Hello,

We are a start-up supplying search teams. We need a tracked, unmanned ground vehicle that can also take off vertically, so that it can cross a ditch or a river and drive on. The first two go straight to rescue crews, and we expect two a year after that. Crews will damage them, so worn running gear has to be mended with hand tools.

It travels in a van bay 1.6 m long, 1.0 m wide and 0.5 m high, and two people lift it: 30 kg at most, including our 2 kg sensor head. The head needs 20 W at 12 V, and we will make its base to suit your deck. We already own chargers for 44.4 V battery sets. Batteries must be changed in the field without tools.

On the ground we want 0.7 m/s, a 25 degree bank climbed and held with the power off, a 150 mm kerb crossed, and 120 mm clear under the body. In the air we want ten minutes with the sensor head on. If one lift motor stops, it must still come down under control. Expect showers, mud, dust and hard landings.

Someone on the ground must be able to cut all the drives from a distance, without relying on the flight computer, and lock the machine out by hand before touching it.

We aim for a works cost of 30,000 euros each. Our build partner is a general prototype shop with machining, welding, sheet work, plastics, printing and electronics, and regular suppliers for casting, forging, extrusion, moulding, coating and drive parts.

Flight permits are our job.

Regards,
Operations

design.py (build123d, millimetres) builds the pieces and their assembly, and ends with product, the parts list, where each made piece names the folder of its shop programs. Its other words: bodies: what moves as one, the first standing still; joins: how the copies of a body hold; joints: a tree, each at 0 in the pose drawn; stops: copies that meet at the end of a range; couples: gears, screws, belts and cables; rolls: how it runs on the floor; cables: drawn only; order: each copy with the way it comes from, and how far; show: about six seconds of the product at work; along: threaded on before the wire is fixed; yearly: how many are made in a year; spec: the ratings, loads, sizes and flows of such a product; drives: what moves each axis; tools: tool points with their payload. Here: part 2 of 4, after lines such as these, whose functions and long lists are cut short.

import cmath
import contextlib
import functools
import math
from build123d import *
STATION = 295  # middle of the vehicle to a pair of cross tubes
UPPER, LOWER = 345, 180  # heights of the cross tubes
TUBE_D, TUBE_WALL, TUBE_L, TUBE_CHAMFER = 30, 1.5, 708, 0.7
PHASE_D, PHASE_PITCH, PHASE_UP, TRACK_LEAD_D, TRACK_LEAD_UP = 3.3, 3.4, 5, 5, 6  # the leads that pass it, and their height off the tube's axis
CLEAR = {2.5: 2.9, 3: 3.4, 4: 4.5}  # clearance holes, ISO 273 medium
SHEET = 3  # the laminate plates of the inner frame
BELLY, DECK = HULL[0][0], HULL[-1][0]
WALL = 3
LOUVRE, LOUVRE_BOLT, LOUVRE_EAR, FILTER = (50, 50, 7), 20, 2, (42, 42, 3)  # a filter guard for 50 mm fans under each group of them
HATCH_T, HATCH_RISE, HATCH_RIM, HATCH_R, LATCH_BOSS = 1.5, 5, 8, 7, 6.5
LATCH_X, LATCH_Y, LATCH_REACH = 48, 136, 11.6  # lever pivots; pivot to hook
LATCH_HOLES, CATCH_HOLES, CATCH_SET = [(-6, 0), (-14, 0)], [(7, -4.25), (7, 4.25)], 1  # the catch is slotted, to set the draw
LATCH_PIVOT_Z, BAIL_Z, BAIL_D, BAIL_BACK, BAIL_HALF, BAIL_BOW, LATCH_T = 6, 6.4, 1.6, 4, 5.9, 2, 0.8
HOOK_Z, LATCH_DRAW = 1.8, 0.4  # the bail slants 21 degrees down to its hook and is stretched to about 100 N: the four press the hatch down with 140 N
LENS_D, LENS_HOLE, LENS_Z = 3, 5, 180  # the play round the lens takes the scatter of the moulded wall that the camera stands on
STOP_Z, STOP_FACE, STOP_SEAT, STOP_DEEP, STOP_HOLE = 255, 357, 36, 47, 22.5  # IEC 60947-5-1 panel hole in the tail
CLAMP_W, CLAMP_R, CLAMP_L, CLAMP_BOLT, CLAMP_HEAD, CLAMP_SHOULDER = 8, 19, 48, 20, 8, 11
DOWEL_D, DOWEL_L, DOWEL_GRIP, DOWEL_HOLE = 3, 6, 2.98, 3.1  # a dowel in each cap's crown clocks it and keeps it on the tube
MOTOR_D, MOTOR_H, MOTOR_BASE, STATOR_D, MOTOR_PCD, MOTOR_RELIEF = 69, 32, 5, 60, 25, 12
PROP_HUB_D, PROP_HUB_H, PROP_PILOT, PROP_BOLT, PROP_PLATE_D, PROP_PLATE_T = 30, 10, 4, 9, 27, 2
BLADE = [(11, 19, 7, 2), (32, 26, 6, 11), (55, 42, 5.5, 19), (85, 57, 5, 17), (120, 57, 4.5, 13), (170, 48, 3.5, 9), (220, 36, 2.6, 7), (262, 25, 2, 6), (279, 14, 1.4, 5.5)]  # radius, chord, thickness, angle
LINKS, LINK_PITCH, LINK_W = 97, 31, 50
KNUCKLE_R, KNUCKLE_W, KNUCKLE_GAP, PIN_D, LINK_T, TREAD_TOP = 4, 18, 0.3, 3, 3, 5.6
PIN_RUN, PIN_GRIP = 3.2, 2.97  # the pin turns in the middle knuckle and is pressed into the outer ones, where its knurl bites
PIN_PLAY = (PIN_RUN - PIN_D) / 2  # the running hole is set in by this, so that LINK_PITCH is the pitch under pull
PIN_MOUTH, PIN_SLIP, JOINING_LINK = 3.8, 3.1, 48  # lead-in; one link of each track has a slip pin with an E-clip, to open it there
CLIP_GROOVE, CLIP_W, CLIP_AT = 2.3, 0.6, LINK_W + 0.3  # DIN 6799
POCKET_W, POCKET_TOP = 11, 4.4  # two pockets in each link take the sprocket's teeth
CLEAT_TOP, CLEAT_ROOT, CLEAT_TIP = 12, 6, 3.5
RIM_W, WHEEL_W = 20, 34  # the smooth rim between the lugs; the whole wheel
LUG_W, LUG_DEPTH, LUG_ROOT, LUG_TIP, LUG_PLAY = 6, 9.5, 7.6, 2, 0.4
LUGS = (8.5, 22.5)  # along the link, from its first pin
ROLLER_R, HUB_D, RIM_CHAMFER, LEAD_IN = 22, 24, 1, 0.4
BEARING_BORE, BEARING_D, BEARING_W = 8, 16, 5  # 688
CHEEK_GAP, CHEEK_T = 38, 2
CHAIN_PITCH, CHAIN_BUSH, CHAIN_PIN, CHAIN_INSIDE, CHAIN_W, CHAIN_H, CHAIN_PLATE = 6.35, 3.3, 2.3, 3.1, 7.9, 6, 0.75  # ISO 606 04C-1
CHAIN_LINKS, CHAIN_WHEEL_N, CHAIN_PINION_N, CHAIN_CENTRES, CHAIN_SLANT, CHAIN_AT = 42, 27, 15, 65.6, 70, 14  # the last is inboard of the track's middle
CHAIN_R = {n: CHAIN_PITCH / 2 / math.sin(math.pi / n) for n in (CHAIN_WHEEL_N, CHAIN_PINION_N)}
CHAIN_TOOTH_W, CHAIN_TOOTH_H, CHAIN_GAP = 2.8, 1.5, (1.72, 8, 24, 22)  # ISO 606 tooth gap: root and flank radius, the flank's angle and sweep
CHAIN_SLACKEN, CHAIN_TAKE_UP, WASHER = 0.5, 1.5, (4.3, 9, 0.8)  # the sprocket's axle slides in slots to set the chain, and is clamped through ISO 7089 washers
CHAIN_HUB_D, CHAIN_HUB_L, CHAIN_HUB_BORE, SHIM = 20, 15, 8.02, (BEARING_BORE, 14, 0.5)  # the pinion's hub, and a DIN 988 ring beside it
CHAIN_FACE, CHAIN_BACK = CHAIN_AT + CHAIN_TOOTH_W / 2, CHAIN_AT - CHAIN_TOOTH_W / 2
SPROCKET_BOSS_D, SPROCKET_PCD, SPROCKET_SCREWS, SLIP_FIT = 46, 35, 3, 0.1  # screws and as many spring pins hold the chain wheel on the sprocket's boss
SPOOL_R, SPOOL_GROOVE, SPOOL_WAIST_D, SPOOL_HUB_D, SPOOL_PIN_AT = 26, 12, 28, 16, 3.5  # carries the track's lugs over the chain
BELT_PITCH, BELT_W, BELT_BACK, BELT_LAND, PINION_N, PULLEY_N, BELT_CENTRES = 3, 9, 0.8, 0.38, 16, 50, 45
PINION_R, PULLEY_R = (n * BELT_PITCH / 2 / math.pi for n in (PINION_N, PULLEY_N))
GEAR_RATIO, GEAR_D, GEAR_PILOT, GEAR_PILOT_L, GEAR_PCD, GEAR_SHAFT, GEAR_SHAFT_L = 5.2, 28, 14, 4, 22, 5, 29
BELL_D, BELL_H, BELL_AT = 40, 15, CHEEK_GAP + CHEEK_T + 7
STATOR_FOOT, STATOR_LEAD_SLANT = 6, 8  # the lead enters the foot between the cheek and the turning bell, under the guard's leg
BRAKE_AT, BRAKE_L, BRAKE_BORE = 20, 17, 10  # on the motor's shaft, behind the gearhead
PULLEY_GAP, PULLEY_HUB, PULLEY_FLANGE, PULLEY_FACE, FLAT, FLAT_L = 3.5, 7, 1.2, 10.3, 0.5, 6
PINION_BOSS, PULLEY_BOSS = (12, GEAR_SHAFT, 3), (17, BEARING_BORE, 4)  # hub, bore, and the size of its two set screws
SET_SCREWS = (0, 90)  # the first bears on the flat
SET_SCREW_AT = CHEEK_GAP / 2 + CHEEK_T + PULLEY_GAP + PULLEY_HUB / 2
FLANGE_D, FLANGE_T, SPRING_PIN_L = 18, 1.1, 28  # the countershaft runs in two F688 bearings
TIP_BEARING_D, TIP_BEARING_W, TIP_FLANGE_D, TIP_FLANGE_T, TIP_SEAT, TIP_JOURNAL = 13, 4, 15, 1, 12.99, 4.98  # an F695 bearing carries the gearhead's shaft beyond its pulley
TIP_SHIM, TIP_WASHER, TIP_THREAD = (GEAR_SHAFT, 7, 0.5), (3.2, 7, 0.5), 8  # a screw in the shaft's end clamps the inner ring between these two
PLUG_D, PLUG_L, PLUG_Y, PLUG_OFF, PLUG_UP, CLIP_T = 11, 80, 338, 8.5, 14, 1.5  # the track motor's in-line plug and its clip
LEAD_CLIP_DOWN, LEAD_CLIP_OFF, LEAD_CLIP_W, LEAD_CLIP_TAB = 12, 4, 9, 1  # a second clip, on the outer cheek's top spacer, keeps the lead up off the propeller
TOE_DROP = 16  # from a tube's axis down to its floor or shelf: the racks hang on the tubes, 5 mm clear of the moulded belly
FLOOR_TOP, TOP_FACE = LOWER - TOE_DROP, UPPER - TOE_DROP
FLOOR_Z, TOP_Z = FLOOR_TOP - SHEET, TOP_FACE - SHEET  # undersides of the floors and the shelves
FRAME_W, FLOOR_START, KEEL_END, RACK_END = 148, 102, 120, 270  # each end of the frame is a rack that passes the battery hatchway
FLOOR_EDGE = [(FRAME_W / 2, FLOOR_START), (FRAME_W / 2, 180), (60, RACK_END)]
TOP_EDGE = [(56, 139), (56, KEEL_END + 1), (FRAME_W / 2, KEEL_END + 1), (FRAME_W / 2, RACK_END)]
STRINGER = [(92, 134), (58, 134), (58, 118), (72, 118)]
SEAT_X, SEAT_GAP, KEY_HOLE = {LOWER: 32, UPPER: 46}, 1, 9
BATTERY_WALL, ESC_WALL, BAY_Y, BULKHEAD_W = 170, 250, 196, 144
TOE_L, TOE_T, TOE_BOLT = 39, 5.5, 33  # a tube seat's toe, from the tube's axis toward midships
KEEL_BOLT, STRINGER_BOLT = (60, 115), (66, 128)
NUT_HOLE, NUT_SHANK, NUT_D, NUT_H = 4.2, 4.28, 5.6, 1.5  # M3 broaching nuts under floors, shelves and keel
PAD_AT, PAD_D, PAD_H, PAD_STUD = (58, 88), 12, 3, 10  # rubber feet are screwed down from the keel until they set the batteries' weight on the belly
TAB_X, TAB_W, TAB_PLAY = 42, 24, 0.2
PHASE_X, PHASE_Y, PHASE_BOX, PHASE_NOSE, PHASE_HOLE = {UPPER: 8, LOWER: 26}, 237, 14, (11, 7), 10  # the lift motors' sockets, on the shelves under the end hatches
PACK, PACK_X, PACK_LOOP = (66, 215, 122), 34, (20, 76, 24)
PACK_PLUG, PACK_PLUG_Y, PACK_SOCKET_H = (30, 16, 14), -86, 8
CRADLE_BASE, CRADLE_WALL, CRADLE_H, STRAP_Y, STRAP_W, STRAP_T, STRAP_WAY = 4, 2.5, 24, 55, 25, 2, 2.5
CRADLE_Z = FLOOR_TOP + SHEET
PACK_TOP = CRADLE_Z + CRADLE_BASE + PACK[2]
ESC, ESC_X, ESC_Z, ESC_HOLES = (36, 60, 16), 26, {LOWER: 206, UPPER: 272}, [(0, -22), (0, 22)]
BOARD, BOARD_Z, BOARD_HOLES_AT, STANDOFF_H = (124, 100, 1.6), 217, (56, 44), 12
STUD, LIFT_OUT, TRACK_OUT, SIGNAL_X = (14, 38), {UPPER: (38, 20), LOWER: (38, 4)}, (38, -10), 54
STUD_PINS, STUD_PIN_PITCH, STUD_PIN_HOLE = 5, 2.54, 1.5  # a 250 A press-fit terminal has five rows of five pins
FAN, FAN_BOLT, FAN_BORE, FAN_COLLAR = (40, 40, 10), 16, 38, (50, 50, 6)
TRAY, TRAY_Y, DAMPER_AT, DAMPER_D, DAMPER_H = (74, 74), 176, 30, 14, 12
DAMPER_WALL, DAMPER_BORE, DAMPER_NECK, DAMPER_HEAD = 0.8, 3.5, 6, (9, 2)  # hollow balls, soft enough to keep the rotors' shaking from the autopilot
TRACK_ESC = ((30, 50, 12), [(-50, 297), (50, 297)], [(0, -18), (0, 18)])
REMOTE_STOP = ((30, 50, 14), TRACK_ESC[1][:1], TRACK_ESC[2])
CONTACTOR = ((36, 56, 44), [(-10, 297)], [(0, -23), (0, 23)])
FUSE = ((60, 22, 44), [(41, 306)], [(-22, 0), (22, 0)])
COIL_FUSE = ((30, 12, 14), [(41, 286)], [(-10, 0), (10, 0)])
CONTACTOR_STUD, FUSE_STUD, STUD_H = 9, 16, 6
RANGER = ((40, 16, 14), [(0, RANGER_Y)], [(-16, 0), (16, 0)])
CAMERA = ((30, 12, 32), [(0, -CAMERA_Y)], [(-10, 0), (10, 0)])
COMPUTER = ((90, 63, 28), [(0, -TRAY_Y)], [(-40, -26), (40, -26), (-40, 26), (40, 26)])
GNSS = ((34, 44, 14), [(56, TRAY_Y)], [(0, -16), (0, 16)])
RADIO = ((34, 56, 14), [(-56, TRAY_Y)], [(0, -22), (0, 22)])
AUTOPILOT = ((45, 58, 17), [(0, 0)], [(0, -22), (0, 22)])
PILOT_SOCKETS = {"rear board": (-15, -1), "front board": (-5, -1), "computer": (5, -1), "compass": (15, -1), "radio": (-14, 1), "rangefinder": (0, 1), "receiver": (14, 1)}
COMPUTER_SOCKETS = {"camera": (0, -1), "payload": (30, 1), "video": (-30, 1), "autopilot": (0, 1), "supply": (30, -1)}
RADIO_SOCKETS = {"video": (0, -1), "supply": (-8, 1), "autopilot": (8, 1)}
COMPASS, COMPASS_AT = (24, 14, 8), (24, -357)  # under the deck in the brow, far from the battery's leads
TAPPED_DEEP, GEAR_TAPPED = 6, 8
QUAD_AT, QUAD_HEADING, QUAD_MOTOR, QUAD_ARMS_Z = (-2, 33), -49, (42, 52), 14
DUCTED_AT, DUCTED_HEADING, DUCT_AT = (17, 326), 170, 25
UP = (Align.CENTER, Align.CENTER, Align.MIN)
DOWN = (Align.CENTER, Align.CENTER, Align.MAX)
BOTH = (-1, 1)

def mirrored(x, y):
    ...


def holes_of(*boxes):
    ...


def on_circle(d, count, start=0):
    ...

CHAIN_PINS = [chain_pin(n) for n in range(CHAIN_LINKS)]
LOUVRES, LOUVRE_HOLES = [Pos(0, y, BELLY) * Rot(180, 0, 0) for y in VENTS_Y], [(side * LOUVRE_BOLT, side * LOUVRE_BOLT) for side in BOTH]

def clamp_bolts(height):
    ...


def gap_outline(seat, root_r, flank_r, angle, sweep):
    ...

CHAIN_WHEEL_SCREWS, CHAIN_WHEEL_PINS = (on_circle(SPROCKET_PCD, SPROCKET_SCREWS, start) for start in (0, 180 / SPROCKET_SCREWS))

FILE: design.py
def track_link(pin_hole):
    """The pins lie along x, at y = 0 (middle knuckle) and y = LINK_PITCH (outer knuckles); the cleat points to +z."""
    clear, middle, under = KNUCKLE_R + 0.4, LINK_PITCH / 2, TREAD_TOP - LINK_T
    with BuildPart() as link:
        with BuildSketch(Plane.YZ):  # tread, cleat and outer knuckles
            Polygon((clear, under), (LUGS[1], under), (LINK_PITCH - KNUCKLE_R, 0), (LINK_PITCH, 0), (LINK_PITCH, KNUCKLE_R), (LINK_PITCH - clear, TREAD_TOP), (clear, TREAD_TOP), align=None)
            with Locations((LINK_PITCH, 0)):
                Circle(KNUCKLE_R)
            Polygon((middle - CLEAT_ROOT / 2, TREAD_TOP), (middle + CLEAT_ROOT / 2, TREAD_TOP), (middle + CLEAT_TIP / 2, CLEAT_TOP), (middle - CLEAT_TIP / 2, CLEAT_TOP), align=None)
        extrude(amount=LINK_W / 2, both=True)
        with BuildSketch(Plane.YZ):  # middle knuckle, and the rail that the wheels run on
            Circle(KNUCKLE_R)
            Polygon((0, -KNUCKLE_R), (LINK_PITCH - clear, -KNUCKLE_R), (LINK_PITCH - clear, TREAD_TOP), (clear, TREAD_TOP), (0, KNUCKLE_R), align=None)
        extrude(amount=KNUCKLE_W / 2, both=True)
        with Locations((0, LINK_PITCH, 0)):
            Box(KNUCKLE_W + 2 * KNUCKLE_GAP, 2 * clear, 2 * CLEAT_TOP, mode=Mode.SUBTRACT)
        with BuildSketch(Plane.YZ):  # the pockets leave a round bar under the cleat; the sprocket's teeth push on bar and middle knuckle in turn
            Rectangle(LINK_PITCH, clear, align=(Align.MIN, Align.MAX))
            with Locations((middle / 2, 0), (3 * middle / 2, 0)):
                RectangleRounded(middle - 2 * KNUCKLE_R, 2 * POCKET_TOP, 1)
            with Locations((0, 0), (middle, 0)):
                Circle(KNUCKLE_R, mode=Mode.SUBTRACT)
        extrude(amount=POCKET_W / 2, both=True, mode=Mode.SUBTRACT)
        for side in BOTH:  # guide lugs, which straddle the rims
            with BuildSketch(Plane.YZ.offset(side * (RIM_W / 2 + LUG_PLAY))):
                with Locations(*[(y, 0) for y in LUGS]):
                    flank = [(LUG_TIP / 2, -LUG_DEPTH), (LUG_ROOT / 2, under)]
                    Polygon(*flank, *[(-y, z) for y, z in flank[::-1]], align=None)
            extrude(amount=side * LUG_W)
        with Locations(Plane((0, PIN_PLAY, 0), z_dir=(1, 0, 0))):
            Hole(PIN_RUN / 2)
        with Locations(*[Plane((side * LINK_W / 2, LINK_PITCH, 0), z_dir=(side, 0, 0)) for side in BOTH]):
            CounterSinkHole(pin_hole / 2, PIN_MOUTH / 2, LINK_W / 2, 90)
    return link.part


def make_track_link():
    return track_link(PIN_GRIP)


def make_joining_link():
    return track_link(PIN_SLIP)


# ---------------------------------------------------------------- Bought: lift motors and propellers
def make_lift_motor_base():
    with BuildPart() as base:
        Cylinder(MOTOR_D / 2 - 1, MOTOR_BASE, align=UP)
        Cylinder(9, MOTOR_H - 7, align=UP)  # bearing tube
        Hole(5.1)
        with PolarLocations(25, 8, 22.5):
            Hole(5)
        with Locations(*on_circle(MOTOR_PCD, 4, 45)):
            Hole(4 / 2)
    return base.part


def make_lift_motor_windings():
    with BuildPart() as stator:
        with BuildSketch(Plane.XY.offset(MOTOR_BASE + 2)):
            Circle(STATOR_D / 2)
            Circle(9, mode=Mode.SUBTRACT)
            with PolarLocations(STATOR_D / 2 - 4, 24):
                Rectangle(14, 1.5, mode=Mode.SUBTRACT)
        extrude(amount=MOTOR_H - MOTOR_BASE - 9)
    return stator.part


def make_lift_motor_bell():
    with BuildPart() as bell:
        with BuildSketch(Plane.XZ):
            Polygon((0, 1), (5, 1), (5, MOTOR_H - 6.7), (13, MOTOR_H - 6.7), (13, MOTOR_H - 4), (STATOR_D / 2 + 0.4, MOTOR_H - 4), (STATOR_D / 2 + 0.4, MOTOR_BASE + 0.5), (MOTOR_D / 2, MOTOR_BASE + 0.5),
                    (MOTOR_D / 2, MOTOR_H - 4), (MOTOR_D / 2 - 2.5, MOTOR_H - 1.5), (13, MOTOR_H - 1.5), (13, MOTOR_H), (PROP_PILOT / 2, MOTOR_H), (PROP_PILOT / 2, MOTOR_H + 6), (0, MOTOR_H + 6), align=None)
        revolve(axis=Axis.Z)
        with BuildSketch(Plane.XY.offset(MOTOR_H)):  # cooling slits
            with PolarLocations(22, 12):
                SlotOverall(12, 2)
        extrude(amount=-5, mode=Mode.SUBTRACT)
        with Locations(*[(x, y, MOTOR_H) for x, y in on_circle(2 * PROP_BOLT, 2)]):
            Hole(3 / 2, 5.5)
    return bell.part


def propeller(hand):
    with BuildPart() as blade:
        for radius, chord, thick, angle in BLADE:
            with BuildSketch(Plane((radius, 0, PROP_HUB_H / 2), x_dir=Vector(0, 1, 0).rotate(Axis.X, hand * angle), z_dir=(1, 0, 0))):
                with BuildLine():
                    for camber in (0.65, -0.35):
                        Spline((-chord / 2, 0), (0, camber * thick), (chord / 2, 0))
                make_face()
        loft()
    with BuildPart() as screw:
        Cylinder(PROP_HUB_D / 2, PROP_HUB_H, align=UP, rotation=(0, 0, 90))
        with PolarLocations(0, 2):
            add(blade.part)
        Hole(PROP_PILOT / 2 + 0.02)
        with Locations(*on_circle(2 * PROP_BOLT, 2)):
            Hole(3.2 / 2)
    return screw.part


def make_ccw_propeller():
    return propeller(1)


def make_cw_propeller():
    return propeller(-1)


# ---------------------------------------------------------------- Inner frame
def seat_holes(level):
    return mirrored(SEAT_X[level], STATION - TOE_BOLT)


def end_plate(end, edge, screws, nuts):
    """A floor or a shelf of a rack, with slots for the bulkheads' tabs."""
    corners = edge + [(-x, y) for x, y in edge[::-1]]
    with BuildPart() as plate:
        with BuildSketch() as outline:
            Polygon(*[(end * x, end * y) for x, y in corners], align=None)
            fillet(outline.vertices(), 8)
            with Locations(*[(side * TAB_X, end * y) for side in BOTH for y in (BATTERY_WALL, ESC_WALL)]):
                SlotCenterToCenter(TAB_W, SHEET + TAB_PLAY, mode=Mode.SUBTRACT)
        extrude(amount=SHEET)
        for d, spots in ((CLEAR[3], screws), (NUT_HOLE, nuts)):
            with Locations(*[(x, y) for x, y in spots if end * y > 0]):
                Hole(d / 2)
    return plate.part


RACK_NUTS = {LOWER: seat_holes(LOWER) + mirrored(*KEEL_BOLT), UPPER: seat_holes(UPPER) + mirrored(*STRINGER_BOLT)}
FAN_HOLES = [(-FAN_BOLT, -FAN_BOLT), (FAN_BOLT, FAN_BOLT)]
DAMPERS = [(x, TRAY_Y + y) for x, y in mirrored(DAMPER_AT, DAMPER_AT)]


def make_floor():
    blank = end_plate(1, FLOOR_EDGE, [(x, BAY_Y + y) for x, y in FAN_HOLES], RACK_NUTS[LOWER])
    with BuildPart() as floor:
        add(blank)
        with Locations((0, BAY_Y)):
            Hole(FAN_BORE / 2 - 1)
    return floor.part


def make_fan_collar():
    """Foam between floor and belly, so that the fan draws through the filter."""
    with BuildPart() as foam:
        with BuildSketch():
            RectangleRounded(FAN_COLLAR[0], FAN_COLLAR[1], 8)
            RectangleRounded(FAN[0], FAN[1], 3, mode=Mode.SUBTRACT)
        extrude(amount=FAN_COLLAR[2])
    return foam.part


def shelf_plate(end):
    blank = end_plate(end, TOP_EDGE, holes_of(COMPUTER, GNSS, RADIO), RACK_NUTS[UPPER])
    with BuildPart() as plate:
        add(blank)
        if end > 0:
            with Locations(*DAMPERS):
                Hole(DAMPER_NECK / 2)
        with BuildSketch():
            with Locations(*[(side * x, end * PHASE_Y) for side in BOTH for x in PHASE_X.values()]):
                Circle(PHASE_HOLE / 2)
            with Locations(*[(side * SEAT_X[LOWER], end * RACK_END) for side in BOTH]):  # a key reaches the lower seats through these
                SlotCenterToCenter(2 * (RACK_END - STATION + TOE_BOLT), KEY_HOLE, rotation=90)
        extrude(amount=SHEET, mode=Mode.SUBTRACT)
    return plate.part


def make_front_shelf():
    return shelf_plate(-1)


def make_rear_shelf():
    return shelf_plate(1)


def make_keel_plate():
    """Laps onto both floors and carries the batteries."""
    with BuildPart() as keel:
        with BuildSketch():
            RectangleRounded(FRAME_W, 2 * KEEL_END, 8)
            with GridLocations(0, 68, 1, 3):  # lightening
                RectangleRounded(84, 50, 10, mode=Mode.SUBTRACT)
        extrude(amount=SHEET)
        with Locations(*mirrored(*KEEL_BOLT)):
            Hole(CLEAR[3] / 2)
        with Locations(*mirrored(*PAD_AT)):
            Hole(NUT_HOLE / 2)
    return keel.part


def make_stringer():
    """Ties the shelves together beside the batteries and carries the leads between them."""
    with BuildPart() as stringer:
        with BuildSketch() as outline:
            Polygon(*STRINGER, *[(x, -y) for x, y in STRINGER[::-1]], align=None)
            fillet(outline.vertices(), 5)
        extrude(amount=SHEET)
        with Locations(*[(STRINGER_BOLT[0], end * STRINGER_BOLT[1]) for end in BOTH]):
            Hole(CLEAR[3] / 2)
    return stringer.part


def bulkhead(windows, screws):
    """Stands between floor and shelf, with two tabs into each; y is the height in the vehicle."""
    with BuildPart() as plate:
        with BuildSketch():
            with Locations((0, (FLOOR_TOP + TOP_Z) / 2)):
                RectangleRounded(BULKHEAD_W, TOP_Z - FLOOR_TOP, 8)
                with Locations((-TAB_X, 0), (TAB_X, 0)):
                    Rectangle(TAB_W, TOP_FACE - FLOOR_Z)
                    with Locations(*mirrored(TAB_W / 2 + 2, (TOP_Z - FLOOR_TOP) / 2)):  # cutter reliefs at the tabs' roots
                        Circle(2, mode=Mode.SUBTRACT)
            for x, z, wide, high in windows:
                with Locations((x, z)):
                    RectangleRounded(wide, high, 6, mode=Mode.SUBTRACT)
        extrude(amount=SHEET / 2, both=True)
        with Locations(*screws):
            Hole(CLEAR[3] / 2)
    return plate.part


def make_battery_bulkhead():
    notches = [(side * (BULKHEAD_W / 2 + 6), BOARD_Z, 28, 68) for side in BOTH]  # the controllers' leads pass round the board
    screws = [(x, BOARD_Z + z) for x, z in mirrored(*BOARD_HOLES_AT)] + holes_of(TRACK_ESC, CONTACTOR, FUSE, COIL_FUSE)
    return bulkhead([(0, BOARD_Z, 92, 78), *notches], screws)


def make_controller_bulkhead():
    return bulkhead([(-56, 245, 14, 124), (56, 245, 14, 124)], [(side * ESC_X + u, z + v) for side in BOTH for z in ESC_Z.values() for u, v in ESC_HOLES])


def make_autopilot_tray():
    with BuildPart() as tray:
        with BuildSketch():
            RectangleRounded(*TRAY, 7)
            RectangleRounded(30, 26, 6, mode=Mode.SUBTRACT)
        extrude(amount=SHEET)
        with Locations(*holes_of(AUTOPILOT)):
            Hole(CLEAR[3] / 2)
        with Locations(*mirrored(DAMPER_AT, DAMPER_AT)):
            Hole(DAMPER_NECK / 2)
    return tray.part


def make_tube_seat():
    """The lower half of an inner clamp, about z: it stops short of the cap, so that the screws squeeze the tube. A rack slides in under its toe."""
    half, toe_top = CLAMP_L / 2, TOE_DROP - TOE_T
    with BuildPart() as seat:
        with BuildSketch() as outline:
            Polygon((-TOE_L, toe_top), (-half, toe_top), (-half, SEAT_GAP), (half, SEAT_GAP), (half, CLAMP_R), (-half / 2, CLAMP_R), (-half, TOE_DROP), (-TOE_L, TOE_DROP), align=None)
            fillet(outline.vertices().group_by(Axis.X)[1].sort_by(Axis.Y)[1:], 3.1)
            chamfer(outline.vertices().group_by(Axis.X)[0].sort_by(Axis.Y)[-1], 1)
            Circle(TUBE_D / 2, mode=Mode.SUBTRACT)
        extrude(amount=CLAMP_W / 2, both=True)
        with Locations(*clamp_bolts(CLAMP_R)):
            Hole(3 / 2)  # M3
        with Locations(Plane((-TOE_BOLT, CLAMP_R, 0), z_dir=(0, 1, 0))):
            Hole(CLEAR[3] / 2)
    return seat.part


def make_battery_cradle():
    wide, long = 2 * PACK_X + PACK[0] + 0.6, PACK[1] + 0.6
    with BuildPart() as cradle:
        Box(wide + 2 * CRADLE_WALL, long + 2 * CRADLE_WALL, CRADLE_H, align=UP)
        Box(wide - 2, 2 * KEEL_END, CRADLE_WALL, align=UP)  # flanges for the keel's screws
        fillet(cradle.edges().filter_by(Axis.Z).filter_by(lambda e: abs(e.center().X) > wide / 2 or abs(e.center().Y) > KEEL_END - 1), 3)
        with Locations(*mirrored(*KEEL_BOLT)):
            Hole(CLEAR[3] / 2)
        with Locations(*mirrored(*PAD_AT)):  # a driver reaches the feet
            Hole(KEY_HOLE / 2)
        with Locations((-PACK_X, 0, CRADLE_BASE), (PACK_X, 0, CRADLE_BASE)):
            Box(PACK[0] + 0.6, long, CRADLE_H, align=UP, mode=Mode.SUBTRACT)
            Box(PACK[0] - 20, 2 * STRAP_Y - STRAP_W - 20, CRADLE_BASE, align=DOWN, mode=Mode.SUBTRACT)
        with Locations((0, -STRAP_Y), (0, STRAP_Y)):  # the straps pass under the base and up through the walls
            Box(2 * wide, STRAP_W + 2, STRAP_WAY, align=UP, mode=Mode.SUBTRACT)
            with GridLocations(wide + 2 * CRADLE_WALL - 0.6, 0, 2, 1):
                Box(2 * CRADLE_WALL, STRAP_W + 2, CRADLE_H, align=UP, mode=Mode.SUBTRACT)
    return cradle.part


def make_power_board():
    with BuildPart() as board:
        with BuildSketch():
            RectangleRounded(BOARD[0], BOARD[1], 3)
        extrude(amount=BOARD[2])
        with Locations(*mirrored(*BOARD_HOLES_AT)):
            Hole(3.2 / 2)
        with Locations(*[(side * STUD[0], STUD[1]) for side in BOTH]):
            with GridLocations(STUD_PIN_PITCH, STUD_PIN_PITCH, STUD_PINS, STUD_PINS):
                Hole(STUD_PIN_HOLE / 2)
    return board.part


# ---------------------------------------------------------------- Bought: electrics
def case(size, holes, fins=0, sockets=()):
    """A box on z = 0 with tapped M3 holes underneath, cooling fins along y, and keyed sockets (x, end) in its ends."""
    with BuildPart() as box:
        Box(*size, align=UP)
        chamfer(box.edges().filter_by(Axis.Z), 1.5)
        if fins:
            with Locations((0, 0, size[2])):
                with GridLocations(size[0] / (fins + 1), 0, fins, 1):
                    Box(size[0] / (fins + 1) - 2, size[1] * 0.6, size[2] / 3, align=DOWN, mode=Mode.SUBTRACT)
        for x, end in sockets:
            with Locations((x, end * size[1] / 2, size[2] / 2)):
                Box(9, 3, 6, mode=Mode.SUBTRACT)
                Box(3, 3, 4, align=UP, mode=Mode.SUBTRACT)
        for hole in holes:
            with Locations(hole):
                Cylinder(3 / 2, TAPPED_DEEP, align=UP, mode=Mode.SUBTRACT)
    return box.part


def make_lift_controller():
    return case(ESC, ESC_HOLES, fins=6)


def make_track_controller():
    return case(TRACK_ESC[0], TRACK_ESC[2], fins=5)


def make_computer():
    return case(COMPUTER[0], COMPUTER[2], fins=12, sockets=COMPUTER_SOCKETS.values())


def make_autopilot():
    return case(AUTOPILOT[0], AUTOPILOT[2], sockets=PILOT_SOCKETS.values())


def make_satellite_receiver():
    return case(GNSS[0], GNSS[2], sockets=[(0, 1)])


def make_compass():
    return case(COMPASS, [], sockets=[(0, 1)])


def make_remote_stop():
    return case(REMOTE_STOP[0], REMOTE_STOP[2])


def make_radio():
    return case(RADIO[0], RADIO[2], fins=5, sockets=RADIO_SOCKETS.values())


def make_main_fuse():
    long, wide, high = FUSE[0]
    blank = case((long, wide, high - STUD_H), FUSE[2])
    with BuildPart() as holder:
        add(blank)
        with Locations((-FUSE_STUD, 0, high), (FUSE_STUD, 0, high)):
            Cylinder(4, STUD_H, align=DOWN)
    return holder.part


def make_coil_fuse():
    return case(COIL_FUSE[0], COIL_FUSE[2])


def make_rangefinder():
    blank = case(RANGER[0], RANGER[2])
    with BuildPart() as sensor:
        add(blank)
        with Locations((-5, 0), (5, 0)):
            Cylinder(3.5, SHEET, align=DOWN)
    return sensor.part


def make_camera():
    blank = case(CAMERA[0], CAMERA[2])
    with BuildPart() as camera:
        add(blank)
        with Locations(Plane((0, 0, LENS_Z - BELLY - WALL), z_dir=(0, -1, 0))):
            Cylinder(7, 26, align=UP)
            Cylinder(LENS_D / 2, 41, align=UP)
    return camera.part


def make_contactor():
    wide, long, high = CONTACTOR[0]
    blank = case((wide, long, TAPPED_DEEP + 1), CONTACTOR[2])
    with BuildPart() as contactor:
        add(blank)
        Cylinder(wide / 2 - 0.5, high - STUD_H, align=UP)
        with Locations((0, -CONTACTOR_STUD), (0, CONTACTOR_STUD)):
            Cylinder(4, high, align=UP)
    return contactor.part


def make_fan():
    with BuildPart() as fan:
        with BuildSketch():
            RectangleRounded(FAN[0], FAN[1], 3)
            Circle(FAN_BORE / 2, mode=Mode.SUBTRACT)
            Circle(10)
            with PolarLocations(14, 7):
                Rectangle(11.5, 1.5, rotation=20)
        extrude(amount=FAN[2])
        with Locations(*mirrored(FAN_BOLT, FAN_BOLT)):
            Hole(3 / 2)
    return fan.part


def pack_key():
    """The section of a pack's two-pole plug: two cut corners let it in one way only."""
    with BuildSketch() as key:
        Rectangle(PACK_PLUG[0] - 4, PACK_PLUG[1] - 4)
        chamfer(key.vertices().group_by(Axis.X)[0], 4)
    return key.sketch


def make_battery_pack():
    key = pack_key()
    with BuildPart() as pack:
        Box(*PACK, align=UP)
        chamfer(pack.edges(), 2)
        with Locations((0, PACK_PLUG_Y, PACK[2])):
            Box(PACK_PLUG[0], PACK_PLUG[1], PACK_SOCKET_H, align=UP)
        extrude(Pos(0, PACK_PLUG_Y, PACK[2]) * key, PACK_SOCKET_H, mode=Mode.SUBTRACT)
        with BuildSketch(Plane.YZ):  # a webbing loop to lift it by
            with Locations((0, PACK[2])):
                RectangleRounded(PACK_LOOP[1], 2 * PACK_LOOP[2], 16)
                RectangleRounded(PACK_LOOP[1] - 2 * STRAP_T, 2 * (PACK_LOOP[2] - STRAP_T), 16 - STRAP_T, mode=Mode.SUBTRACT)
        extrude(amount=PACK_LOOP[0] / 2, both=True)
    return pack.part


def make_pack_plug():
    key = pack_key()
    with BuildPart() as plug:
        Box(*PACK_PLUG, align=UP)
        extrude(key, 0.5 - PACK_SOCKET_H)
        chamfer(plug.edges().group_by(Axis.Z)[0] + plug.edges().group_by(Axis.Z)[-1], 1)
    return plug.part


def phase_key():
    """The section of a motor's three-pole plug on the face of its socket: round, with a flat."""
    with BuildSketch(Plane((0, PHASE_BOX / 2, PHASE_BOX / 2), x_dir=(1, 0, 0), z_dir=(0, -1, 0))) as key:
        Circle(PHASE_NOSE[0] / 2)
        with Locations((0, PHASE_NOSE[0] / 2)):
            Rectangle(PHASE_NOSE[0], 3, mode=Mode.SUBTRACT)
    return key.sketch


def make_phase_socket():
    """Stands on z = 0 and opens to +y; the controller's wires come up through its spigot."""
    key = phase_key()
    with BuildPart() as socket:
        Box(PHASE_BOX, PHASE_BOX, PHASE_BOX, align=UP)
        Cylinder(PHASE_HOLE / 2 - 0.1, SHEET, align=DOWN)
        extrude(key, PHASE_NOSE[1] + 0.5, mode=Mode.SUBTRACT)
    return socket.part


def make_phase_plug():
    key = phase_key()
    with BuildPart() as plug:
        with Locations((0, PHASE_BOX)):
            Box(PHASE_BOX, PHASE_BOX, PHASE_BOX, align=UP)
        chamfer(plug.edges().filter_by(Axis.Y), 2)
        extrude(key, PHASE_NOSE[1])
        chamfer(plug.edges().group_by(Axis.Y)[0], LEAD_IN)
    return plug.part


def filter_outline():
    with BuildSketch() as outline:
        Rectangle(FILTER[0], FILTER[1])
        chamfer(outline.vertices(), 8)
    return outline.sketch


def make_vent_filter():
    outline = filter_outline()
    with BuildPart() as mat:
        extrude(outline, FILTER[2])
    return mat.part

def make_vent_louvre():
    """Lies on the belly at z = 0 and holds the filter mat against it; its slats throw off splashes."""
    outline = filter_outline()
    with BuildPart() as louvre:
        with BuildSketch():
            RectangleRounded(LOUVRE[0], LOUVRE[1], 4)
        extrude(amount=LOUVRE[2])
        extrude(outline, LOUVRE[2], mode=Mode.SUBTRACT)
        with BuildSketch(Plane.YZ):
            with GridLocations(4, 0, 9, 1):
                Polygon((-2.6, FILTER[2]), (-1.4, FILTER[2]), (2.6, LOUVRE[2]), (1.4, LOUVRE[2]), align=None)
        extrude(amount=FILTER[0] / 2, both=True)
        with Locations(*[(x, y, LOUVRE[2]) for x, y in LOUVRE_HOLES]):
            CounterBoreHole(CLEAR[2.5] / 2, 2.7, LOUVRE[2] - LOUVRE_EAR)
    return louvre.part


def make_battery_strap():
    wide, high = 2 * PACK_X + PACK[0], CRADLE_BASE + PACK[2] - STRAP_WAY
    with BuildPart() as strap:
        with BuildSketch(Plane.XZ):
            with Locations((0, -high / 2)):
                RectangleRounded(wide + 2 * STRAP_T, high + 2 * STRAP_T, STRAP_T)
                Rectangle(wide, high, mode=Mode.SUBTRACT)
        extrude(amount=STRAP_W / 2, both=True)
    return strap.part


def make_damper():
    """A hollow ball between two plates; a neck at each end lies in the plate's hole, and its head is pulled through."""
    seat, head = DAMPER_HEAD[0] / 2, DAMPER_HEAD[1]
    with BuildPart() as damper:
        for inset, mode in ((0, Mode.ADD), (DAMPER_WALL, Mode.SUBTRACT)):
            low, high = (seat - inset / 2, inset), (seat - inset / 2, DAMPER_H - inset)
            with BuildSketch(Plane.XZ):
                with BuildLine():
                    ThreePointArc(low, (DAMPER_D / 2 - inset, DAMPER_H / 2), high)
                    Polyline(high, (0, high[1]), (0, low[1]), low)
                make_face()
            revolve(axis=Axis.Z, mode=mode)
        with Locations(Pos(0, 0, DAMPER_H), Rot(180, 0, 0)):
            Cylinder(DAMPER_NECK / 2, SHEET, align=UP)
            with Locations((0, 0, SHEET)):
                Cone(seat, seat - head, head, align=UP)
        Hole(DAMPER_BORE / 2)
    return damper.part


def make_stop_button_body():
    with BuildPart() as body:
        Cylinder(29.5 / 2, 11, align=UP)
        Cylinder(22 / 2, 18, align=DOWN)
        Box(10, 16, STOP_DEEP, align=DOWN)  # contact block
        with Locations((0, 0, 11)):
            Hole(7.1, 22)
    return body.part


def make_stop_button_head():
    with BuildPart() as head:
        with Locations((0, 0, 20)):
            Cylinder(20, 16, align=UP)
            fillet(head.edges().sort_by(Axis.Z)[-1], 8)
            Cylinder(7, 26, align=DOWN)
    return head.part


def make_stop_button_nut():
    return ring(22, 29, 6)


# ---------------------------------------------------------------- Bought: track drive
def make_track_motor_case():
    """Gearhead and stator; the mounting face is z = 0."""
    brake = make_track_brake()
    with BuildPart() as motor:
        Cylinder(GEAR_PILOT / 2, GEAR_PILOT_L, align=DOWN)
        chamfer(motor.edges().sort_by(Axis.Z)[0], LEAD_IN)
        Cylinder(GEAR_D / 2, BELL_AT, align=UP)
        with Locations((0, 0, BELL_AT - 0.5)):
            Cylinder(BELL_D / 2 - 1, STATOR_FOOT, align=DOWN)
            Cylinder(BELL_D / 2 - 3.5, BELL_H - 2.8, align=UP)
        Hole(GEAR_SHAFT / 2 + 0.05)
        with Locations((0, 0, 8)):
            Cylinder(6.2, 8.4, mode=Mode.SUBTRACT)  # room of the planet carrier and the sun
        with Locations(*on_circle(GEAR_PCD, 4, 45)):
            Hole(3 / 2, GEAR_TAPPED)
        with Locations((0, 0, BRAKE_AT)):
            add(brake, mode=Mode.SUBTRACT)
    return motor.part


def make_track_brake():
    """Springs shut it when the power is off, and it holds the track. Its inside is left out."""
    return ring(BRAKE_BORE, GEAR_D, BRAKE_L)


def make_track_motor_bell():
    with BuildPart() as bell:
        with Locations((0, 0, BELL_AT)):
            Cylinder(BELL_D / 2, BELL_H, align=UP)
            chamfer(bell.edges().sort_by(Axis.Z)[-1], 2)
            Cylinder(BELL_D / 2 - 3, BELL_H - 3, align=UP, mode=Mode.SUBTRACT)
        with PolarLocations(11, 6):
            Hole(3.5)
        with Locations((0, 0, 9)):
            Cylinder(GEAR_SHAFT / 2, BELL_AT + BELL_H - 8, align=UP)
            Cylinder(4, 3, align=UP)  # sun
    return bell.part


def make_gearhead_shaft():
    with BuildPart() as shaft:
        with Locations((0, 0, 4)):
            Cylinder(6, 4.7, align=UP)  # planet carrier
            Cylinder(TIP_JOURNAL / 2, 4 + GEAR_SHAFT_L, align=DOWN)
        chamfer(shaft.edges().sort_by(Axis.Z)[0], LEAD_IN)
        with Locations((GEAR_SHAFT / 2 - FLAT + 1, 0, CHEEK_GAP / 2 - SET_SCREW_AT)):
            Box(2, GEAR_SHAFT, FLAT_L, mode=Mode.SUBTRACT)
        with Locations(Plane((0, 0, -GEAR_SHAFT_L), z_dir=(0, 0, -1))):
            Hole(3 / 2, TIP_THREAD)  # M3
    return shaft.part


def set_screw_axes():
    return [Pos(0, 0, PULLEY_HUB / 2) * Rot(0, 0, turn) * Rot(0, 90, 0) for turn in SET_SCREWS]


def pulley(teeth, radius, hub, bore, screw):
    with BuildPart() as wheel:
        with BuildSketch(Plane.XY.offset(PULLEY_HUB + PULLEY_FLANGE)):
            Circle(radius - BELT_LAND)
            with PolarLocations(radius - BELT_LAND, teeth):
                Rectangle(2.5, 1.7, mode=Mode.SUBTRACT)
        extrude(amount=PULLEY_FACE)
        Cylinder(hub / 2, PULLEY_HUB + PULLEY_FLANGE, align=UP)
        Hole(bore / 2)
        with Locations(*set_screw_axes()):
            Cylinder(screw / 2, hub, align=UP, mode=Mode.SUBTRACT)
    return wheel.part


def make_motor_pulley():
    blank = pulley(PINION_N, PINION_R, *PINION_BOSS)
    with BuildPart() as wheel:
        add(blank)
        with Locations((0, 0, PULLEY_HUB), (0, 0, PULLEY_HUB + PULLEY_FLANGE + PULLEY_FACE)):
            add(ring(GEAR_SHAFT, 18, PULLEY_FLANGE))
    return wheel.part


def make_sprocket_pulley():
    blank = pulley(PULLEY_N, PULLEY_R, *PULLEY_BOSS)
    with BuildPart() as wheel:
        add(blank)
        with PolarLocations(14.5, 6):
            Hole(5)
    return wheel.part


def make_timing_belt():
    """Round the sprocket pulley at the origin and the motor pulley on +x; its teeth are left out."""
    lean = math.asin((PULLEY_R - PINION_R) / BELT_CENTRES)
    with BuildPart() as belt:
        for out, mode in ((BELT_BACK, Mode.ADD), (-BELT_LAND, Mode.SUBTRACT)):
            (a, b), (c, d) = [(x + (r + out) * math.sin(lean), (r + out) * math.cos(lean)) for x, r in ((0, PULLEY_R), (BELT_CENTRES, PINION_R))]
            with BuildSketch():
                with BuildLine():
                    Line((a, b), (c, d))
                    ThreePointArc((c, d), (BELT_CENTRES + PINION_R + out, 0), (c, -d))
                    Line((c, -d), (a, -b))
                    ThreePointArc((a, -b), (-PULLEY_R - out, 0), (a, b))
                make_face()
            extrude(amount=BELT_W / 2, both=True, mode=mode)
    return belt.part


def chain_teeth(teeth):
    """A toothed plate in the chain's plane, with a gap on +x; the taper of the teeth's sides is left out."""
    gap = gap_outline(CHAIN_R[teeth], *CHAIN_GAP)
    with BuildPart() as plate:
        with BuildSketch(Plane.XY.offset(CHAIN_BACK)):
            Circle(CHAIN_R[teeth] + CHAIN_TOOTH_H)
            with PolarLocations(0, teeth):
                add(gap, mode=Mode.SUBTRACT)
        extrude(amount=CHAIN_TOOTH_W)
    return plate.part


def make_chain_wheel():
    blank = chain_teeth(CHAIN_WHEEL_N)
    with BuildPart() as wheel:
        add(blank)
        for d, spots in ((HUB_D + SLIP_FIT, [(0, 0)]), (CLEAR[3], CHAIN_WHEEL_SCREWS), (PIN_D, CHAIN_WHEEL_PINS)):
            with Locations(*spots):
                Hole(d / 2)
    return wheel.part


def make_chain_pinion():
    blank = chain_teeth(CHAIN_PINION_N)
    with BuildPart() as pinion:
        add(blank)
        with Locations((0, 0, CHAIN_FACE)):
            Cylinder(CHAIN_HUB_D / 2, CHAIN_HUB_L, align=DOWN)
        Hole(CHAIN_HUB_BORE / 2)
        with Locations(Plane((0, 0, SPOOL_PIN_AT), z_dir=(1, 0, 0))):
            Hole(PIN_D / 2)
    return pinion.part


def make_drive_chain():
    links = [Plane((a + b) / 2, x_dir=b - a, z_dir=(0, 0, 1)) for a, b in zip(CHAIN_PINS, CHAIN_PINS[1:] + CHAIN_PINS[:1])]
    with BuildPart() as chain:
        with Locations(*CHAIN_PINS):
            Cylinder(CHAIN_PIN / 2, CHAIN_W)
            Cylinder(CHAIN_BUSH / 2, CHAIN_INSIDE)
        for plates, off in ((links[::2], CHAIN_INSIDE / 2), (links[1::2], CHAIN_INSIDE / 2 + CHAIN_PLATE + SLIP_FIT)):  # inner and outer links
            for side in BOTH:
                with BuildSketch(Plane.XY.offset(side * off)):
                    with Locations(*plates):
                        SlotCenterToCenter(CHAIN_PITCH, CHAIN_H)
                extrude(amount=side * CHAIN_PLATE)
    return chain.part


def make_motor_plug():
    with BuildPart() as plug:
        Cylinder(PLUG_D / 2, PLUG_L)
        chamfer(plug.edges().filter_by(GeomType.CIRCLE), 1)
    return plug.part


def p_clip(d, reach, off, wide, tab):
    """Its tab lies on z = 0 round its screw; its loop stands reach along x and off above that face."""
    with BuildPart() as clip:
        with BuildSketch(Plane.XZ):
            with Locations((-5, 0)):
                Rectangle(reach + 5, tab, align=(Align.MIN, Align.MIN))
            with Locations((reach, off)):
                Circle(d / 2 + CLIP_T)
                Circle(d / 2, mode=Mode.SUBTRACT)
        extrude(amount=wide / 2, both=True)
        Hole(CLEAR[4] / 2)
    return clip.part


def make_plug_clip():
    return p_clip(PLUG_D, PLUG_UP, PLUG_OFF, 10, 2 * CLIP_T - 0.2)


def make_lead_clip():  # DIN 3016
    return p_clip(TRACK_LEAD_D, LEAD_CLIP_DOWN, LEAD_CLIP_OFF, LEAD_CLIP_W, LEAD_CLIP_TAB)


# ---------------------------------------------------------------- Bought: 30 mm toggle latches; the lever's pivot stands over the origin, the bail reaches to +x
def make_latch_base():
    with BuildPart() as base:
        with Locations((-7, 0)):
            Box(20, 7.5, LATCH_T, align=UP)
        with GridLocations(0, 7.5 - LATCH_T, 1, 2):
            Box(5, LATCH_T, LATCH_PIVOT_Z + 2, align=UP)
        with Locations((0, 0, LATCH_PIVOT_Z)):
            Cylinder(1, 10.8, rotation=(90, 0, 0))
        with Locations(*LATCH_HOLES):
            Hole(2.7 / 2)
    return base.part


def make_latch_lever():
    """Shut, its cheeks lie on the hatch, with the bail's line 1 mm past the pivot."""
    with BuildPart() as lever:
        with BuildSketch(Plane.XZ):
            Polygon((-19, 11.4), (-19, 10.6), (-16, 9), (-14, 8.4), (-11, 0), (-8, 0), (-5, 2.6), (2, 2.6), (3.8, LATCH_PIVOT_Z), (2, 9.8), (-16, 9.8), align=None)
            for spot, d in (((0, LATCH_PIVOT_Z), 2), ((-BAIL_BACK, BAIL_Z), BAIL_D)):
                with Locations(spot):
                    Circle(d / 2 + 0.03, mode=Mode.SUBTRACT)
        extrude(amount=4.7, both=True)
        Box(50, 7.8, 9, align=UP, mode=Mode.SUBTRACT)
    return lever.part


def make_latch_bail():
    """Spring wire with bowed legs, at its free length: the hook stretches it by LATCH_DRAW."""
    eye = Vector(-BAIL_BACK, 0, BAIL_Z)
    reach = Vector(LATCH_REACH + BAIL_D / 2 - LATCH_DRAW, 0, HOOK_Z - HATCH_T) - eye
    side = [(0, 0.5), (0, BAIL_HALF), (reach.length / 2, BAIL_HALF + BAIL_BOW), (reach.length, BAIL_HALF)]
    with BuildPart() as bail:
        with BuildLine(Plane(eye, x_dir=reach, z_dir=reach.cross(Vector(0, 1, 0)))):
            FilletPolyline(*side, *[(x, -y) for x, y in side[::-1]], radius=1.4)
        with BuildSketch(Plane(eye + side[0], z_dir=(0, 1, 0))):
            Circle(BAIL_D / 2)
        sweep()
    return bail.part


def make_catch_plate():
    with BuildPart() as catch:
        with BuildSketch():
            RectangleRounded(10.5, 15, 1.2, align=(Align.MIN, Align.CENTER))
            with Locations(*CATCH_HOLES):
                SlotCenterToCenter(CATCH_SET, 2.7, mode=Mode.SUBTRACT)
        extrude(amount=LATCH_T)
        with BuildSketch(Plane.XZ):  # the hook
            top = HOOK_Z + BAIL_D / 2
            Polygon((-LATCH_T, 0), (0, 0), (0, top), (BAIL_D, top), (BAIL_D, top + LATCH_T), (-LATCH_T, top + LATCH_T), align=None)
        extrude(amount=3.75, both=True)
    return catch.part


# ---------------------------------------------------------------- The small drones on the deck; their noses point to +x
def pod(rows):
    """A canopy lofted through (x, width, bottom, top)."""
    with BuildPart() as canopy:
        for x, wide, low, high in rows:
            with BuildSketch(Plane((x, 0, (low + high) / 2), x_dir=(0, 1, 0), z_dir=(1, 0, 0))):
                RectangleRounded(wide, high - low, 5)
        loft(ruled=True)
        with Locations(Plane((x, 0, (low + high) / 2), z_dir=(1, 0, 0))):  # camera
            Hole(8, 3)
            Cylinder(5, 8)
    return canopy.part


def make_small_quadcopter():
    canopy = pod([(-34, 18, 22, 46), (-20, 24, 15, 47), (15, 30, 15, 43), (42, 27, 13, 38), (54, 24, 13, 37)])
    with BuildPart() as drone:
        Box(56, 26, QUAD_ARMS_Z, align=UP)  # it stands on its battery
        with BuildSketch(Plane.XY.offset(QUAD_ARMS_Z)):
            for side in BOTH:
                SlotCenterPoint((0, 0), (QUAD_MOTOR[0], side * QUAD_MOTOR[1]), 8)
        extrude(amount=3)
        add(canopy)
        with BuildSketch(Plane((15, 0, 29), x_dir=(0, 1, 0), z_dir=(1, 0, 0))):  # the seam between canopy and camera hood
            RectangleRounded(31, 29, 5.5)
        extrude(amount=0.8, both=True)
        with BuildSketch(Plane.XZ):  # a window in each flank
            Polygon((-14, 22), (8, 21), (4, 29), (-14, 32), align=None)
        extrude(amount=16, both=True, mode=Mode.SUBTRACT)
    return drone.part


def make_small_quadcopter_motor():
    with BuildPart() as motor:
        Cylinder(7.5, 11, align=UP)
        chamfer(motor.edges().sort_by(Axis.Z)[-1], 2)
        Cylinder(1.5, 17, align=UP)
    return motor.part


def make_small_quadcopter_blade():
    with BuildPart() as blade:
        with BuildSketch():
            Circle(3.5)
            with PolarLocations(19, 2):
                Ellipse(18, 4)
        extrude(amount=1.2)
        Hole(1.5)
    return blade.part


def make_small_ducted_drone():
    canopy = pod([(-32, 20, 18, 38), (-12, 28, 17, 48), (10, 28, 26, 54), (27, 22, 30, 52)])
    with BuildPart() as drone:
        Box(26, 26, 28, align=UP)
        with Locations(*[(x, y, 8) for x, y in mirrored(DUCT_AT, DUCT_AT)]):
            add(ring(2 * DUCT_AT - 7, 2 * DUCT_AT - 1, 7))
            Box(2 * DUCT_AT - 4, 3, 2, align=UP, rotation=(0, 0, 45))
            Box(2 * DUCT_AT - 4, 3, 2, align=UP, rotation=(0, 0, -45))
            Cylinder(5, 8, align=UP)
        add(canopy)
    return drone.part


# ---------------------------------------------------------------- Standard parts
def ring(bore, outside, high):
    with BuildPart() as part:
        Cylinder(outside / 2, high, align=UP)
        Hole(bore / 2)
    return part.part


def socket_screw(d, length, head, key):
    """head: its outline as (radius, height) from the bearing face up; key: the socket across flats."""
    with BuildPart() as screw:
        with BuildSketch(Plane.XZ):
            Polygon((0, -length), (0.4 * d, -length), (d / 2, 0.1 * d - length), (d / 2, 0), *head, (0, head[-1][1]), align=None)
        revolve(axis=Axis.Z)
        with BuildSketch(Plane.XY.offset(head[-1][1])):
            RegularPolygon(key / 2, 6, major_radius=False)
        extrude(amount=-0.6 * key, mode=Mode.SUBTRACT)
    return screw.part


def make_button_screw(d, length):  # ISO 7380
    return socket_screw(d, length, [(0.95 * d, 0), (0.95 * d, 0.1 * d), (0.75 * d, 0.35 * d), (0.42 * d, 0.55 * d)], {2.5: 1.5, 3: 2, 4: 2.5}[d])


def make_cap_screw(d, length):  # ISO 4762
    radius, key = {3: (2.75, 2.5), 4: (3.5, 3)}[d]
    return socket_screw(d, length, [(radius, 0), (radius, 0.9 * d), (radius - 0.1 * d, d)], key)


def make_set_screw(d, length):  # ISO 4026
    return socket_screw(d, length, [(0.4 * d, 0)], d / 2)


def make_tapping_screw():
    return socket_screw(2.2, 6.5, [(2.1, 0), (2.1, 1), (1.4, 1.8)], 1.5)


def make_insert(d, length):
    with BuildPart() as insert:
        Cylinder((d + 1) / 2, length, align=DOWN)
        Hole(d / 2)
    return insert.part


def make_broaching_nut():
    """Its body stands on z = 0; the knurl of its shank is left out."""
    with BuildPart() as nut:
        Cylinder(NUT_D / 2, NUT_H, align=UP)
        Cylinder(NUT_SHANK / 2, NUT_H, align=DOWN)
        Hole(3 / 2)
    return nut.part


def make_rubber_foot():
    """Its stud stands on z = 0, with a slot for the driver."""
    with BuildPart() as foot:
        Cone(PAD_D / 2 - 1, PAD_D / 2, PAD_H, align=DOWN)
        Cylinder(3 / 2, PAD_STUD, align=UP)
        with Locations((0, 0, PAD_STUD)):
            Box(3, 0.5, 2, mode=Mode.SUBTRACT)
    return foot.part


def tapped_hexagon(d, flats, high):
    with BuildPart() as hexagon:
        with BuildSketch():
            RegularPolygon(flats / 2, 6, major_radius=False)
        extrude(amount=high)
        Hole(d / 2)
    return hexagon.part


def make_standoff():
    return tapped_hexagon(3, 5.5, STANDOFF_H)


def make_lock_nut():  # ISO 4032
    return tapped_hexagon(4, 7, 3.2)


def make_clamp_nut():  # ISO 10511
    hexagon, collar = tapped_hexagon(3, 5.5, 2.4), ring(3, 5, 4)
    with BuildPart() as nut:
        add([hexagon, collar])
    return nut.part


def plain_pin(d, length):
    with BuildPart() as pin:
        Cylinder(d / 2, length, align=UP)
        chamfer(pin.edges().filter_by(GeomType.CIRCLE), 0.3)
    return pin.part


def make_dowel():  # ISO 2338
    return plain_pin(DOWEL_D, DOWEL_L)


def make_track_pin():  # the knurl on its outboard end is left out
    return plain_pin(PIN_D, LINK_W)


def make_joining_pin():
    blank, groove = plain_pin(PIN_D, LINK_W + 2), ring(CLIP_GROOVE, 2 * PIN_D, CLIP_W + 0.05)
    with BuildPart() as pin:
        add(blank)
        Cylinder(2.5, 1, align=DOWN)
        with Locations((0, 0, CLIP_AT)):
            add(groove, mode=Mode.SUBTRACT)
    return pin.part


def make_e_clip():  # DIN 6799
    blank = ring(CLIP_GROOVE, 6, CLIP_W)
    with BuildPart() as clip:
        add(blank)
        Box(6, 1.94, CLIP_W, align=(Align.MIN, Align.CENTER, Align.MIN), mode=Mode.SUBTRACT)
    return clip.part


def make_spring_pin():  # ISO 8752
    return ring(1.8, PIN_D, SPRING_PIN_L)


def make_inner_ring():
    return ring(BEARING_BORE, 10.6, BEARING_W)


def make_outer_ring():
    return ring(10.8, BEARING_D, BEARING_W)


def flanged(blank, d, flange_d, flange_t):
    flange = ring(d, flange_d, flange_t)
    with BuildPart() as outer:
        add([blank, flange])
    return outer.part


def make_flanged_outer_ring():
    return flanged(make_outer_ring(), BEARING_D, FLANGE_D, FLANGE_T)


def make_tip_inner_ring():
    return ring(GEAR_SHAFT, 7.6, TIP_BEARING_W)


def make_tip_outer_ring():
    return flanged(ring(7.8, TIP_BEARING_D, TIP_BEARING_W), TIP_BEARING_D, TIP_FLANGE_D, TIP_FLANGE_T)


def make_washer():  # ISO 7089
    return ring(*WASHER)


def make_shim_ring():  # DIN 988
    return ring(*SHIM)


def make_tip_shim():
    return ring(*TIP_SHIM)


def make_tip_washer():  # ISO 7089
    return ring(*TIP_WASHER)


# ---------------------------------------------------------------- Putting it together: each copy's place, body, joins and step
PLACES, BODIES, JOINS, JOINTS, COUPLES, DRIVES, STOPS, IDLERS, ROTORS = {}, {"hull": []}, [], [], [], [], [], {}, {}
BENCHES = [[]]  # the order of assembly, and the groups being built aside
X, Y, Z = Vector(1, 0, 0), Vector(0, 1, 0), Vector(0, 0, 1)
SIDE, END, LEVEL = {-1: "left", 1: "right"}, {-1: "front", 1: "rear"}, {LOWER: "lower", UPPER: "upper"}
FLIP = Rot(180, 0, 0)


def at(origin, z_dir, x_dir=None):
    return Plane(origin, x_dir=x_dir, z_dir=z_dir).location


def axis_of(spot):
    return spot.z_axis.direction


def numbers(vector):
    return [round(v, 4) for v in vector]


def bay(end):
    """The fuselage's two ends are alike, turned half round."""
    return Rot(0, 0, 90 - 90 * end)


def place(piece, spots, body="hull"):
    known = PLACES.setdefault(piece, [])
    names = [f"{piece}-{len(known) + k + 1}" for k in range(len(spots))]
    known += spots
    BODIES.setdefault(body, []).extend(names)
    return names


def latest(piece):
    return f"{piece}-{len(PLACES[piece])}"


def step(names, way, travel=25, **more):
    """way: where the copies come from, or a list of straight moves from their place outward."""
    route = {"path": [numbers(move) for move in way]} if isinstance(way, list) else {"from": numbers(way), "travel": travel}
    BENCHES[-1].append({"put": list(names), **route, **more} if BENCHES[-1] else {"put": list(names)})


def put(piece, spots, way=None, travel=25, body="hull", **more):
    """Places copies and fits them in one step, along their own z unless a way is given."""
    names = place(piece, spots, body)
    step(names, axis_of(spots[0]) if way is None else way, travel, **more)
    return names


def join(names, others, how):
    JOINS.extend([a, b, how] for a in names for b in others)


def hinge(name, spot, axis, on="hull"):
    JOINTS.append({"name": name, "type": "hinge", "on": on, "moves": name, "at": numbers(spot.position), "axis": numbers(axis)})


@contextlib.contextmanager
def group(name, way, travel=None):
    BENCHES.append([])
    yield
    steps = BENCHES.pop()
    BENCHES[-1].append({"group": name, "steps": steps})
    step(["@" + name], way, travel)


def screw_on(piece, spots, holes=((0, 0),), plate=SHEET):
    """Stands copies on a plate and screws them from its other face."""
    names = put(piece, spots)
    put("Button screw M3x8", [spot * Pos(x, y, -plate) * FLIP for spot in spots for x, y in holes], travel=10)
    return names


def screw_box(piece, box, face):
    return screw_on(piece, [face * Pos(spot) for spot in box[1]], box[2])


def press_dowel(cap, axis):
    join(put("Dowel", [Pos(axis) * Pos(0, 0, CLAMP_R - DOWEL_L)], travel=8), [cap], "press")


def fit_seats(end, level, plate):
    spots = [(side * SEAT_X[level], end * STATION, level) for side in BOTH]
    join(put("Broaching nut", [Pos(x, y, level - TOE_DROP - SHEET) * FLIP for x, y in RACK_NUTS[level] if end * y > 0]), plate, "press")
    put("Tube seat", [at(spot, -X * end, Y * end) for spot in spots], Z)
    put("Button screw M3x10", [Pos(x, y - end * TOE_BOLT, z - TOE_DROP + TOE_T) for x, y, z in spots])


def phase_sockets(end):
    return [bay(end) * Pos(side * x, PHASE_Y, TOP_FACE) for side in BOTH for x in PHASE_X.values()]


def fit_autopilot(shelf):
    dampers = put("Damper", [Pos(x, y, TOP_FACE) for x, y in DAMPERS])
    with group("autopilot", Z, 30):
        tray = put("Autopilot tray", [Pos(0, TRAY_Y, TOP_FACE + DAMPER_H)])
        screw_on("Autopilot", [Pos(0, TRAY_Y, TOP_FACE + DAMPER_H + SHEET)], AUTOPILOT[2])
    join(dampers, shelf + tray, "snap")


def fit_rack(end):
    """One end of the inner frame with its equipment, built and wired on the bench."""
    facing = {-1: {"Track controller": TRACK_ESC}, 1: {"Contactor": CONTACTOR, "Main fuse": FUSE, "Coil fuse": COIL_FUSE, "Remote stop": REMOTE_STOP}}[end]
    above = {-1: {"Computer": COMPUTER}, 1: {"Satellite receiver": GNSS, "Radio": RADIO}}[end]
    floor = put(f"{END[end].title()} floor", [bay(end) * Pos(0, 0, FLOOR_Z)])
    fit_seats(end, LOWER, floor)
    screw_on("Fan", [Pos(0, end * BAY_Y, FLOOR_TOP)], FAN_HOLES)  # its impeller is drawn in one with its frame
    join(put("Fan collar", [Pos(0, end * BAY_Y, FLOOR_Z) * FLIP]), floor, "glue")
    with group(f"{END[end]} battery wall", Z, 70):
        wall = bay(end) * at((0, BATTERY_WALL, 0), -Y, X)
        walls = put("Battery bulkhead", [wall])
        posts = [wall * Pos(x, BOARD_Z + z, SHEET / 2) for x, z in mirrored(*BOARD_HOLES_AT)]
        screw_on("Standoff", posts)
        put("Power board", [wall * Pos(0, BOARD_Z, SHEET / 2 + STANDOFF_H)])
        put("Button screw M3x8", [post * Pos(0, 0, STANDOFF_H + BOARD[2]) for post in posts])
        for piece, box in facing.items():
            screw_box(piece, box, wall * Pos(0, 0, SHEET / 2))
    with group(f"{END[end]} controller wall", Z, 70):
        wall = bay(end) * at((0, ESC_WALL, 0), -Y, X)
        walls += put("Controller bulkhead", [wall])
        screw_on("Lift controller", [wall * Pos(side * ESC_X, z, SHEET / 2) for side in BOTH for z in ESC_Z.values()], ESC_HOLES)
    with group(f"{END[end]} shelf", Z, 30):
        shelf = put(f"{END[end].title()} shelf", [Pos(0, 0, TOP_Z)])
        fit_seats(end, UPPER, shelf)
        join(put("Phase socket", phase_sockets(end)), shelf, "glue")
        for piece, box in above.items():
            screw_box(piece, box, Pos(0, 0, TOP_FACE))
        if end > 0:
            fit_autopilot(shelf)
    join(walls, floor + shelf, "glue")


def fit_stop_button():
    seat = at((0, STOP_FACE, STOP_Z), Y, X)
    step(place("Stop button body", [seat]) + place("Stop button head", [seat], "stop button"), Y, 60)
    put("Stop button nut", [seat * Pos(0, 0, -WALL) * FLIP], [-Y * 55, Z * 150])
    JOINTS.append({"name": "stop button", "type": "slide", "on": "hull", "moves": "stop button", "at": numbers(seat.position), "axis": [0, -1, 0], "range": [0, 5]})


def fit_tube(end, level, shell):
    """The rack still lies loose on its foam collar, so the chamfered tube slides into its open seats; the caps follow through the end hatchway, and their screws hang the rack on it."""
    middle = at((0, end * STATION, level), -Y * end, X * end)
    tube = put("Cross tube", [middle], X, TUBE_L)
    join(put("Slot grommet", [middle], [-Y * end * 9, Z * 32, X * 30 + Y * end * 55, Z * (DECK - level)]), tube, "glue")
    for side in BOTH:
        x, y = side * SEAT_X[level], end * STATION
        with group(f"{END[end]} {SIDE[side]} {LEVEL[level]} cap", Z, DECK - level):
            cap = put("Clamp cap", [at((x, y, level), X, Y)])
            press_dowel(cap[0], (x, y, level))
        put("Cap screw M3x20", [Pos(x, y + k * CLAMP_BOLT, level + CLAMP_HEAD) for k in BOTH], travel=DECK - level + 20)
        join(cap, tube, "clamp")
    join(tube, shell, "glue")  # polyurethane on primer, which also seals the socket
    return tube


def fit_keel():
    with group("keel", Z, DECK - BELLY):
        keel = put("Keel plate", [Pos(0, 0, FLOOR_TOP)])
        join(put("Broaching nut", [Pos(x, y, FLOOR_TOP) * FLIP for x, y in mirrored(*PAD_AT)]), keel, "press")
        put("Rubber foot", [Pos(x, y, BELLY + WALL + PAD_H) for x, y in mirrored(*PAD_AT)], -Z)
    with group("cradle", Z, DECK - BELLY):
        put("Battery cradle", [Pos(0, 0, CRADLE_Z)])
        BENCHES[-1].append({"put": place("Battery strap", [Pos(0, end * STRAP_Y, PACK_TOP) for end in BOTH]), "in_place": "threaded"})
    put("Button screw M3x10", [Pos(x, y, CRADLE_Z + CRADLE_WALL) for x, y in mirrored(*KEEL_BOLT)], travel=DECK - BELLY)
    for side in BOTH:
        put("Stringer", [Pos(0, 0, TOP_FACE) * bay(side)], [Z * 10, -X * side * 40, Z * 50])
    put("Button screw M3x8", [Pos(x, y, TOP_FACE + SHEET) for x, y in mirrored(*STRINGER_BOLT)], travel=60)
